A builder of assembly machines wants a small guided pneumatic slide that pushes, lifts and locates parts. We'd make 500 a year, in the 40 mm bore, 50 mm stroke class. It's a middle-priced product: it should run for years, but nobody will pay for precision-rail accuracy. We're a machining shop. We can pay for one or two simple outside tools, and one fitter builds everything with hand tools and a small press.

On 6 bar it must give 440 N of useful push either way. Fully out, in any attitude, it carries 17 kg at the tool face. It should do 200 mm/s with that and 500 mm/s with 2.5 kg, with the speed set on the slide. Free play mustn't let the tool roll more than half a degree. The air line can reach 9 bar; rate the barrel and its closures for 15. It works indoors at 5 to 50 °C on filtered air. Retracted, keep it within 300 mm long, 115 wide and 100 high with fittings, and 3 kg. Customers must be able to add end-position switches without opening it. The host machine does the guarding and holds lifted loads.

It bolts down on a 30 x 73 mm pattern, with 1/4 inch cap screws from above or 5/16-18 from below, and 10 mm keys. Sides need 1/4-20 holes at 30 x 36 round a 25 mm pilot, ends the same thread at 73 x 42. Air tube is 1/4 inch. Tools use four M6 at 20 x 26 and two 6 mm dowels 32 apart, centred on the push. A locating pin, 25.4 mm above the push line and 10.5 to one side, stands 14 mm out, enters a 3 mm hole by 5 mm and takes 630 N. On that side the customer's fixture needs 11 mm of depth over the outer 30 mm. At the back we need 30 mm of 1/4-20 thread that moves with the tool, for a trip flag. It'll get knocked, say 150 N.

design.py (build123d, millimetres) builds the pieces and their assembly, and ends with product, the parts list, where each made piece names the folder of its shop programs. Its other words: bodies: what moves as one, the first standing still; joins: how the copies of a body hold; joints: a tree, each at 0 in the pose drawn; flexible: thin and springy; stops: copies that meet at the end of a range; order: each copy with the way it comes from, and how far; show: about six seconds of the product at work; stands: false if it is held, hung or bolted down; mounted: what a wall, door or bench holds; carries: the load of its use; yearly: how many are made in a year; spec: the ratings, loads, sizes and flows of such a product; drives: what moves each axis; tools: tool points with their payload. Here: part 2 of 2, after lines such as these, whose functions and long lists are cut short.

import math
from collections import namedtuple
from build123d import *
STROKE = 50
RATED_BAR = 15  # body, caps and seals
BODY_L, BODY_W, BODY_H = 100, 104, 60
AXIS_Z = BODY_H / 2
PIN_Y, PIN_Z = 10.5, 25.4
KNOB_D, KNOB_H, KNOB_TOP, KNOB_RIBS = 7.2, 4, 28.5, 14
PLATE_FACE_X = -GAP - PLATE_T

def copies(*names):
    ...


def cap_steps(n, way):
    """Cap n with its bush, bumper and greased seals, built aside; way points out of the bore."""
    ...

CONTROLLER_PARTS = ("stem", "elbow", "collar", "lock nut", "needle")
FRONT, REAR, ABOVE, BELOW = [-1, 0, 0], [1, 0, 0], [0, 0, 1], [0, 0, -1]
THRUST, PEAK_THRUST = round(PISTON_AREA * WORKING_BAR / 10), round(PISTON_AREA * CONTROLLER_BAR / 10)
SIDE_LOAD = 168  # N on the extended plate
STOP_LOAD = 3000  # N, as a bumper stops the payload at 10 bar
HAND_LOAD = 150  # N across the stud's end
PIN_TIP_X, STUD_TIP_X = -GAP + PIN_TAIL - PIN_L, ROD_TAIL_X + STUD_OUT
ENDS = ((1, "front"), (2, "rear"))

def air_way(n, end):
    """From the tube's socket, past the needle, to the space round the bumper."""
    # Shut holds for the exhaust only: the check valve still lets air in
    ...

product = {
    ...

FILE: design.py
    "order": [
        {"put": ["Body-1"]},
        {"put": copies("Port plug"), "from": BELOW, "travel": 12},
        {"put": ["Track strip-1"], "from": FRONT, "travel": 70},
        {"put": copies("Guide bush"), "from": FRONT, "travel": 40},  # every bush goes in on its sizing mandrel, and is gauged
        {"group": "rear cap", "steps": cap_steps(2, 1)},
        {"put": ["@rear cap"], "from": REAR, "travel": 25},
        {"put": ["Circlip-2"], "from": REAR, "travel": 12},
        {"group": "piston", "steps": [
            {"put": ["Piston-1"]},
            {"put": ["Magnet-1"], "from": REAR, "travel": 10},
            {"put": ["Wear band-1"], "from": REAR, "travel": 10},
            {"put": ["Piston seal-1"], "from": FRONT, "travel": 10},
            {"put": ["Centre seal-1"], "from": FRONT, "travel": 10},
            {"put": ["Rear rod-1"], "from": REAR, "travel": 35},
            {"put": ["Front rod-1"], "from": FRONT, "travel": 24}]},  # 12 N m on its flats, with the rear rod in a soft collet
        {"put": ["@piston"], "from": FRONT, "travel": 170},  # barrel, seal, band and rods are coated with NLGI 2 pneumatic grease
        {"group": "front cap", "steps": cap_steps(1, -1)},
        {"put": ["@front cap"], "from": FRONT, "travel": 45},
        {"put": ["Circlip-1"], "from": FRONT, "travel": 30},
        *[step for n in (1, 2) for step in (
            {"group": f"guide rod {n}", "steps": [{"put": [f"Guide shank-{n}"]}, {"put": [f"Guide head-{n}"], "from": FRONT, "travel": 22}]},  # 15 N m
            {"put": [f"@guide rod {n}"], "from": FRONT, "travel": 90})],
        {"group": "plate", "steps": [
            {"put": ["Tool plate-1"]},
            {"put": copies("Pin key"), "from": ABOVE, "travel": 22},
            {"put": ["Tool pin-1"], "from": REAR, "travel": 52}]},
        {"put": ["@plate"], "from": FRONT, "travel": 15},  # with the front rod's flats level
        {"put": ["Rod screw-1", *copies("Guide screw")], "from": FRONT, "travel": 45},  # stroked by hand, then 18 N m, retracted
        *[{"put": [f"Controller {part}-{n}" for part in CONTROLLER_PARTS], "from": ABOVE, "travel": 15} for n in (1, 2)],
        {"put": ["Stud-1"], "from": REAR, "travel": 18},
        {"put": ["Jam nut-1"], "from": REAR, "travel": 36},
        {"put": ["Jam nut-2"], "from": REAR, "travel": 30},
        {"put": ["Type label-1", "Warning label-1"], "from": ABOVE, "travel": 10},
    ],
    "show": [{"move": {"slide": to}, "seconds": seconds} for seconds in (1.5, 0.9, 0.6) for to in (STROKE, 0)],
    "carries": [{"on": ["Tool plate-1"], "newtons": SIDE_LOAD}],
    "stands": False,
    "mounted": ["Body-1"],
    "spec": {
        "size": [STUD_TIP_X - PIN_TIP_X, BODY_W, BODY_H + KNOB_TOP],
        "grams": 2600,
        "mates": [["Body-1", "1/4-20"], ["Body-1", "NPT 1/8"]],
        "flows": [air_way(n, end) for n, end in ENDS],
        "work": [{"drive": "slide", "by": "fluid", "out": "slide", "travel": STROKE, "newtons": round(0.7 * THRUST), "rated": THRUST}],
        "loads": [{"in": "Body-1", "bar": RATED_BAR},
                  {"on": "Tool plate-1", "newtons": SIDE_LOAD, "way": BELOW, "at": [PLATE_FACE_X - STROKE, 0, AXIS_Z]},  # where the extended plate stands
                  {"on": "Tool plate-1", "newtons": STOP_LOAD, "way": REAR, "at": [PLATE_FACE_X, 0, AXIS_Z]},
                  {"on": "Tool pin-1", "newtons": THRUST, "way": REAR, "at": [PIN_TIP_X, PIN_Y, AXIS_Z + PIN_Z]},
                  {"on": "Stud-1", "newtons": HAND_LOAD, "way": BELOW, "at": [STUD_TIP_X, 0, AXIS_Z]}],
    },
}
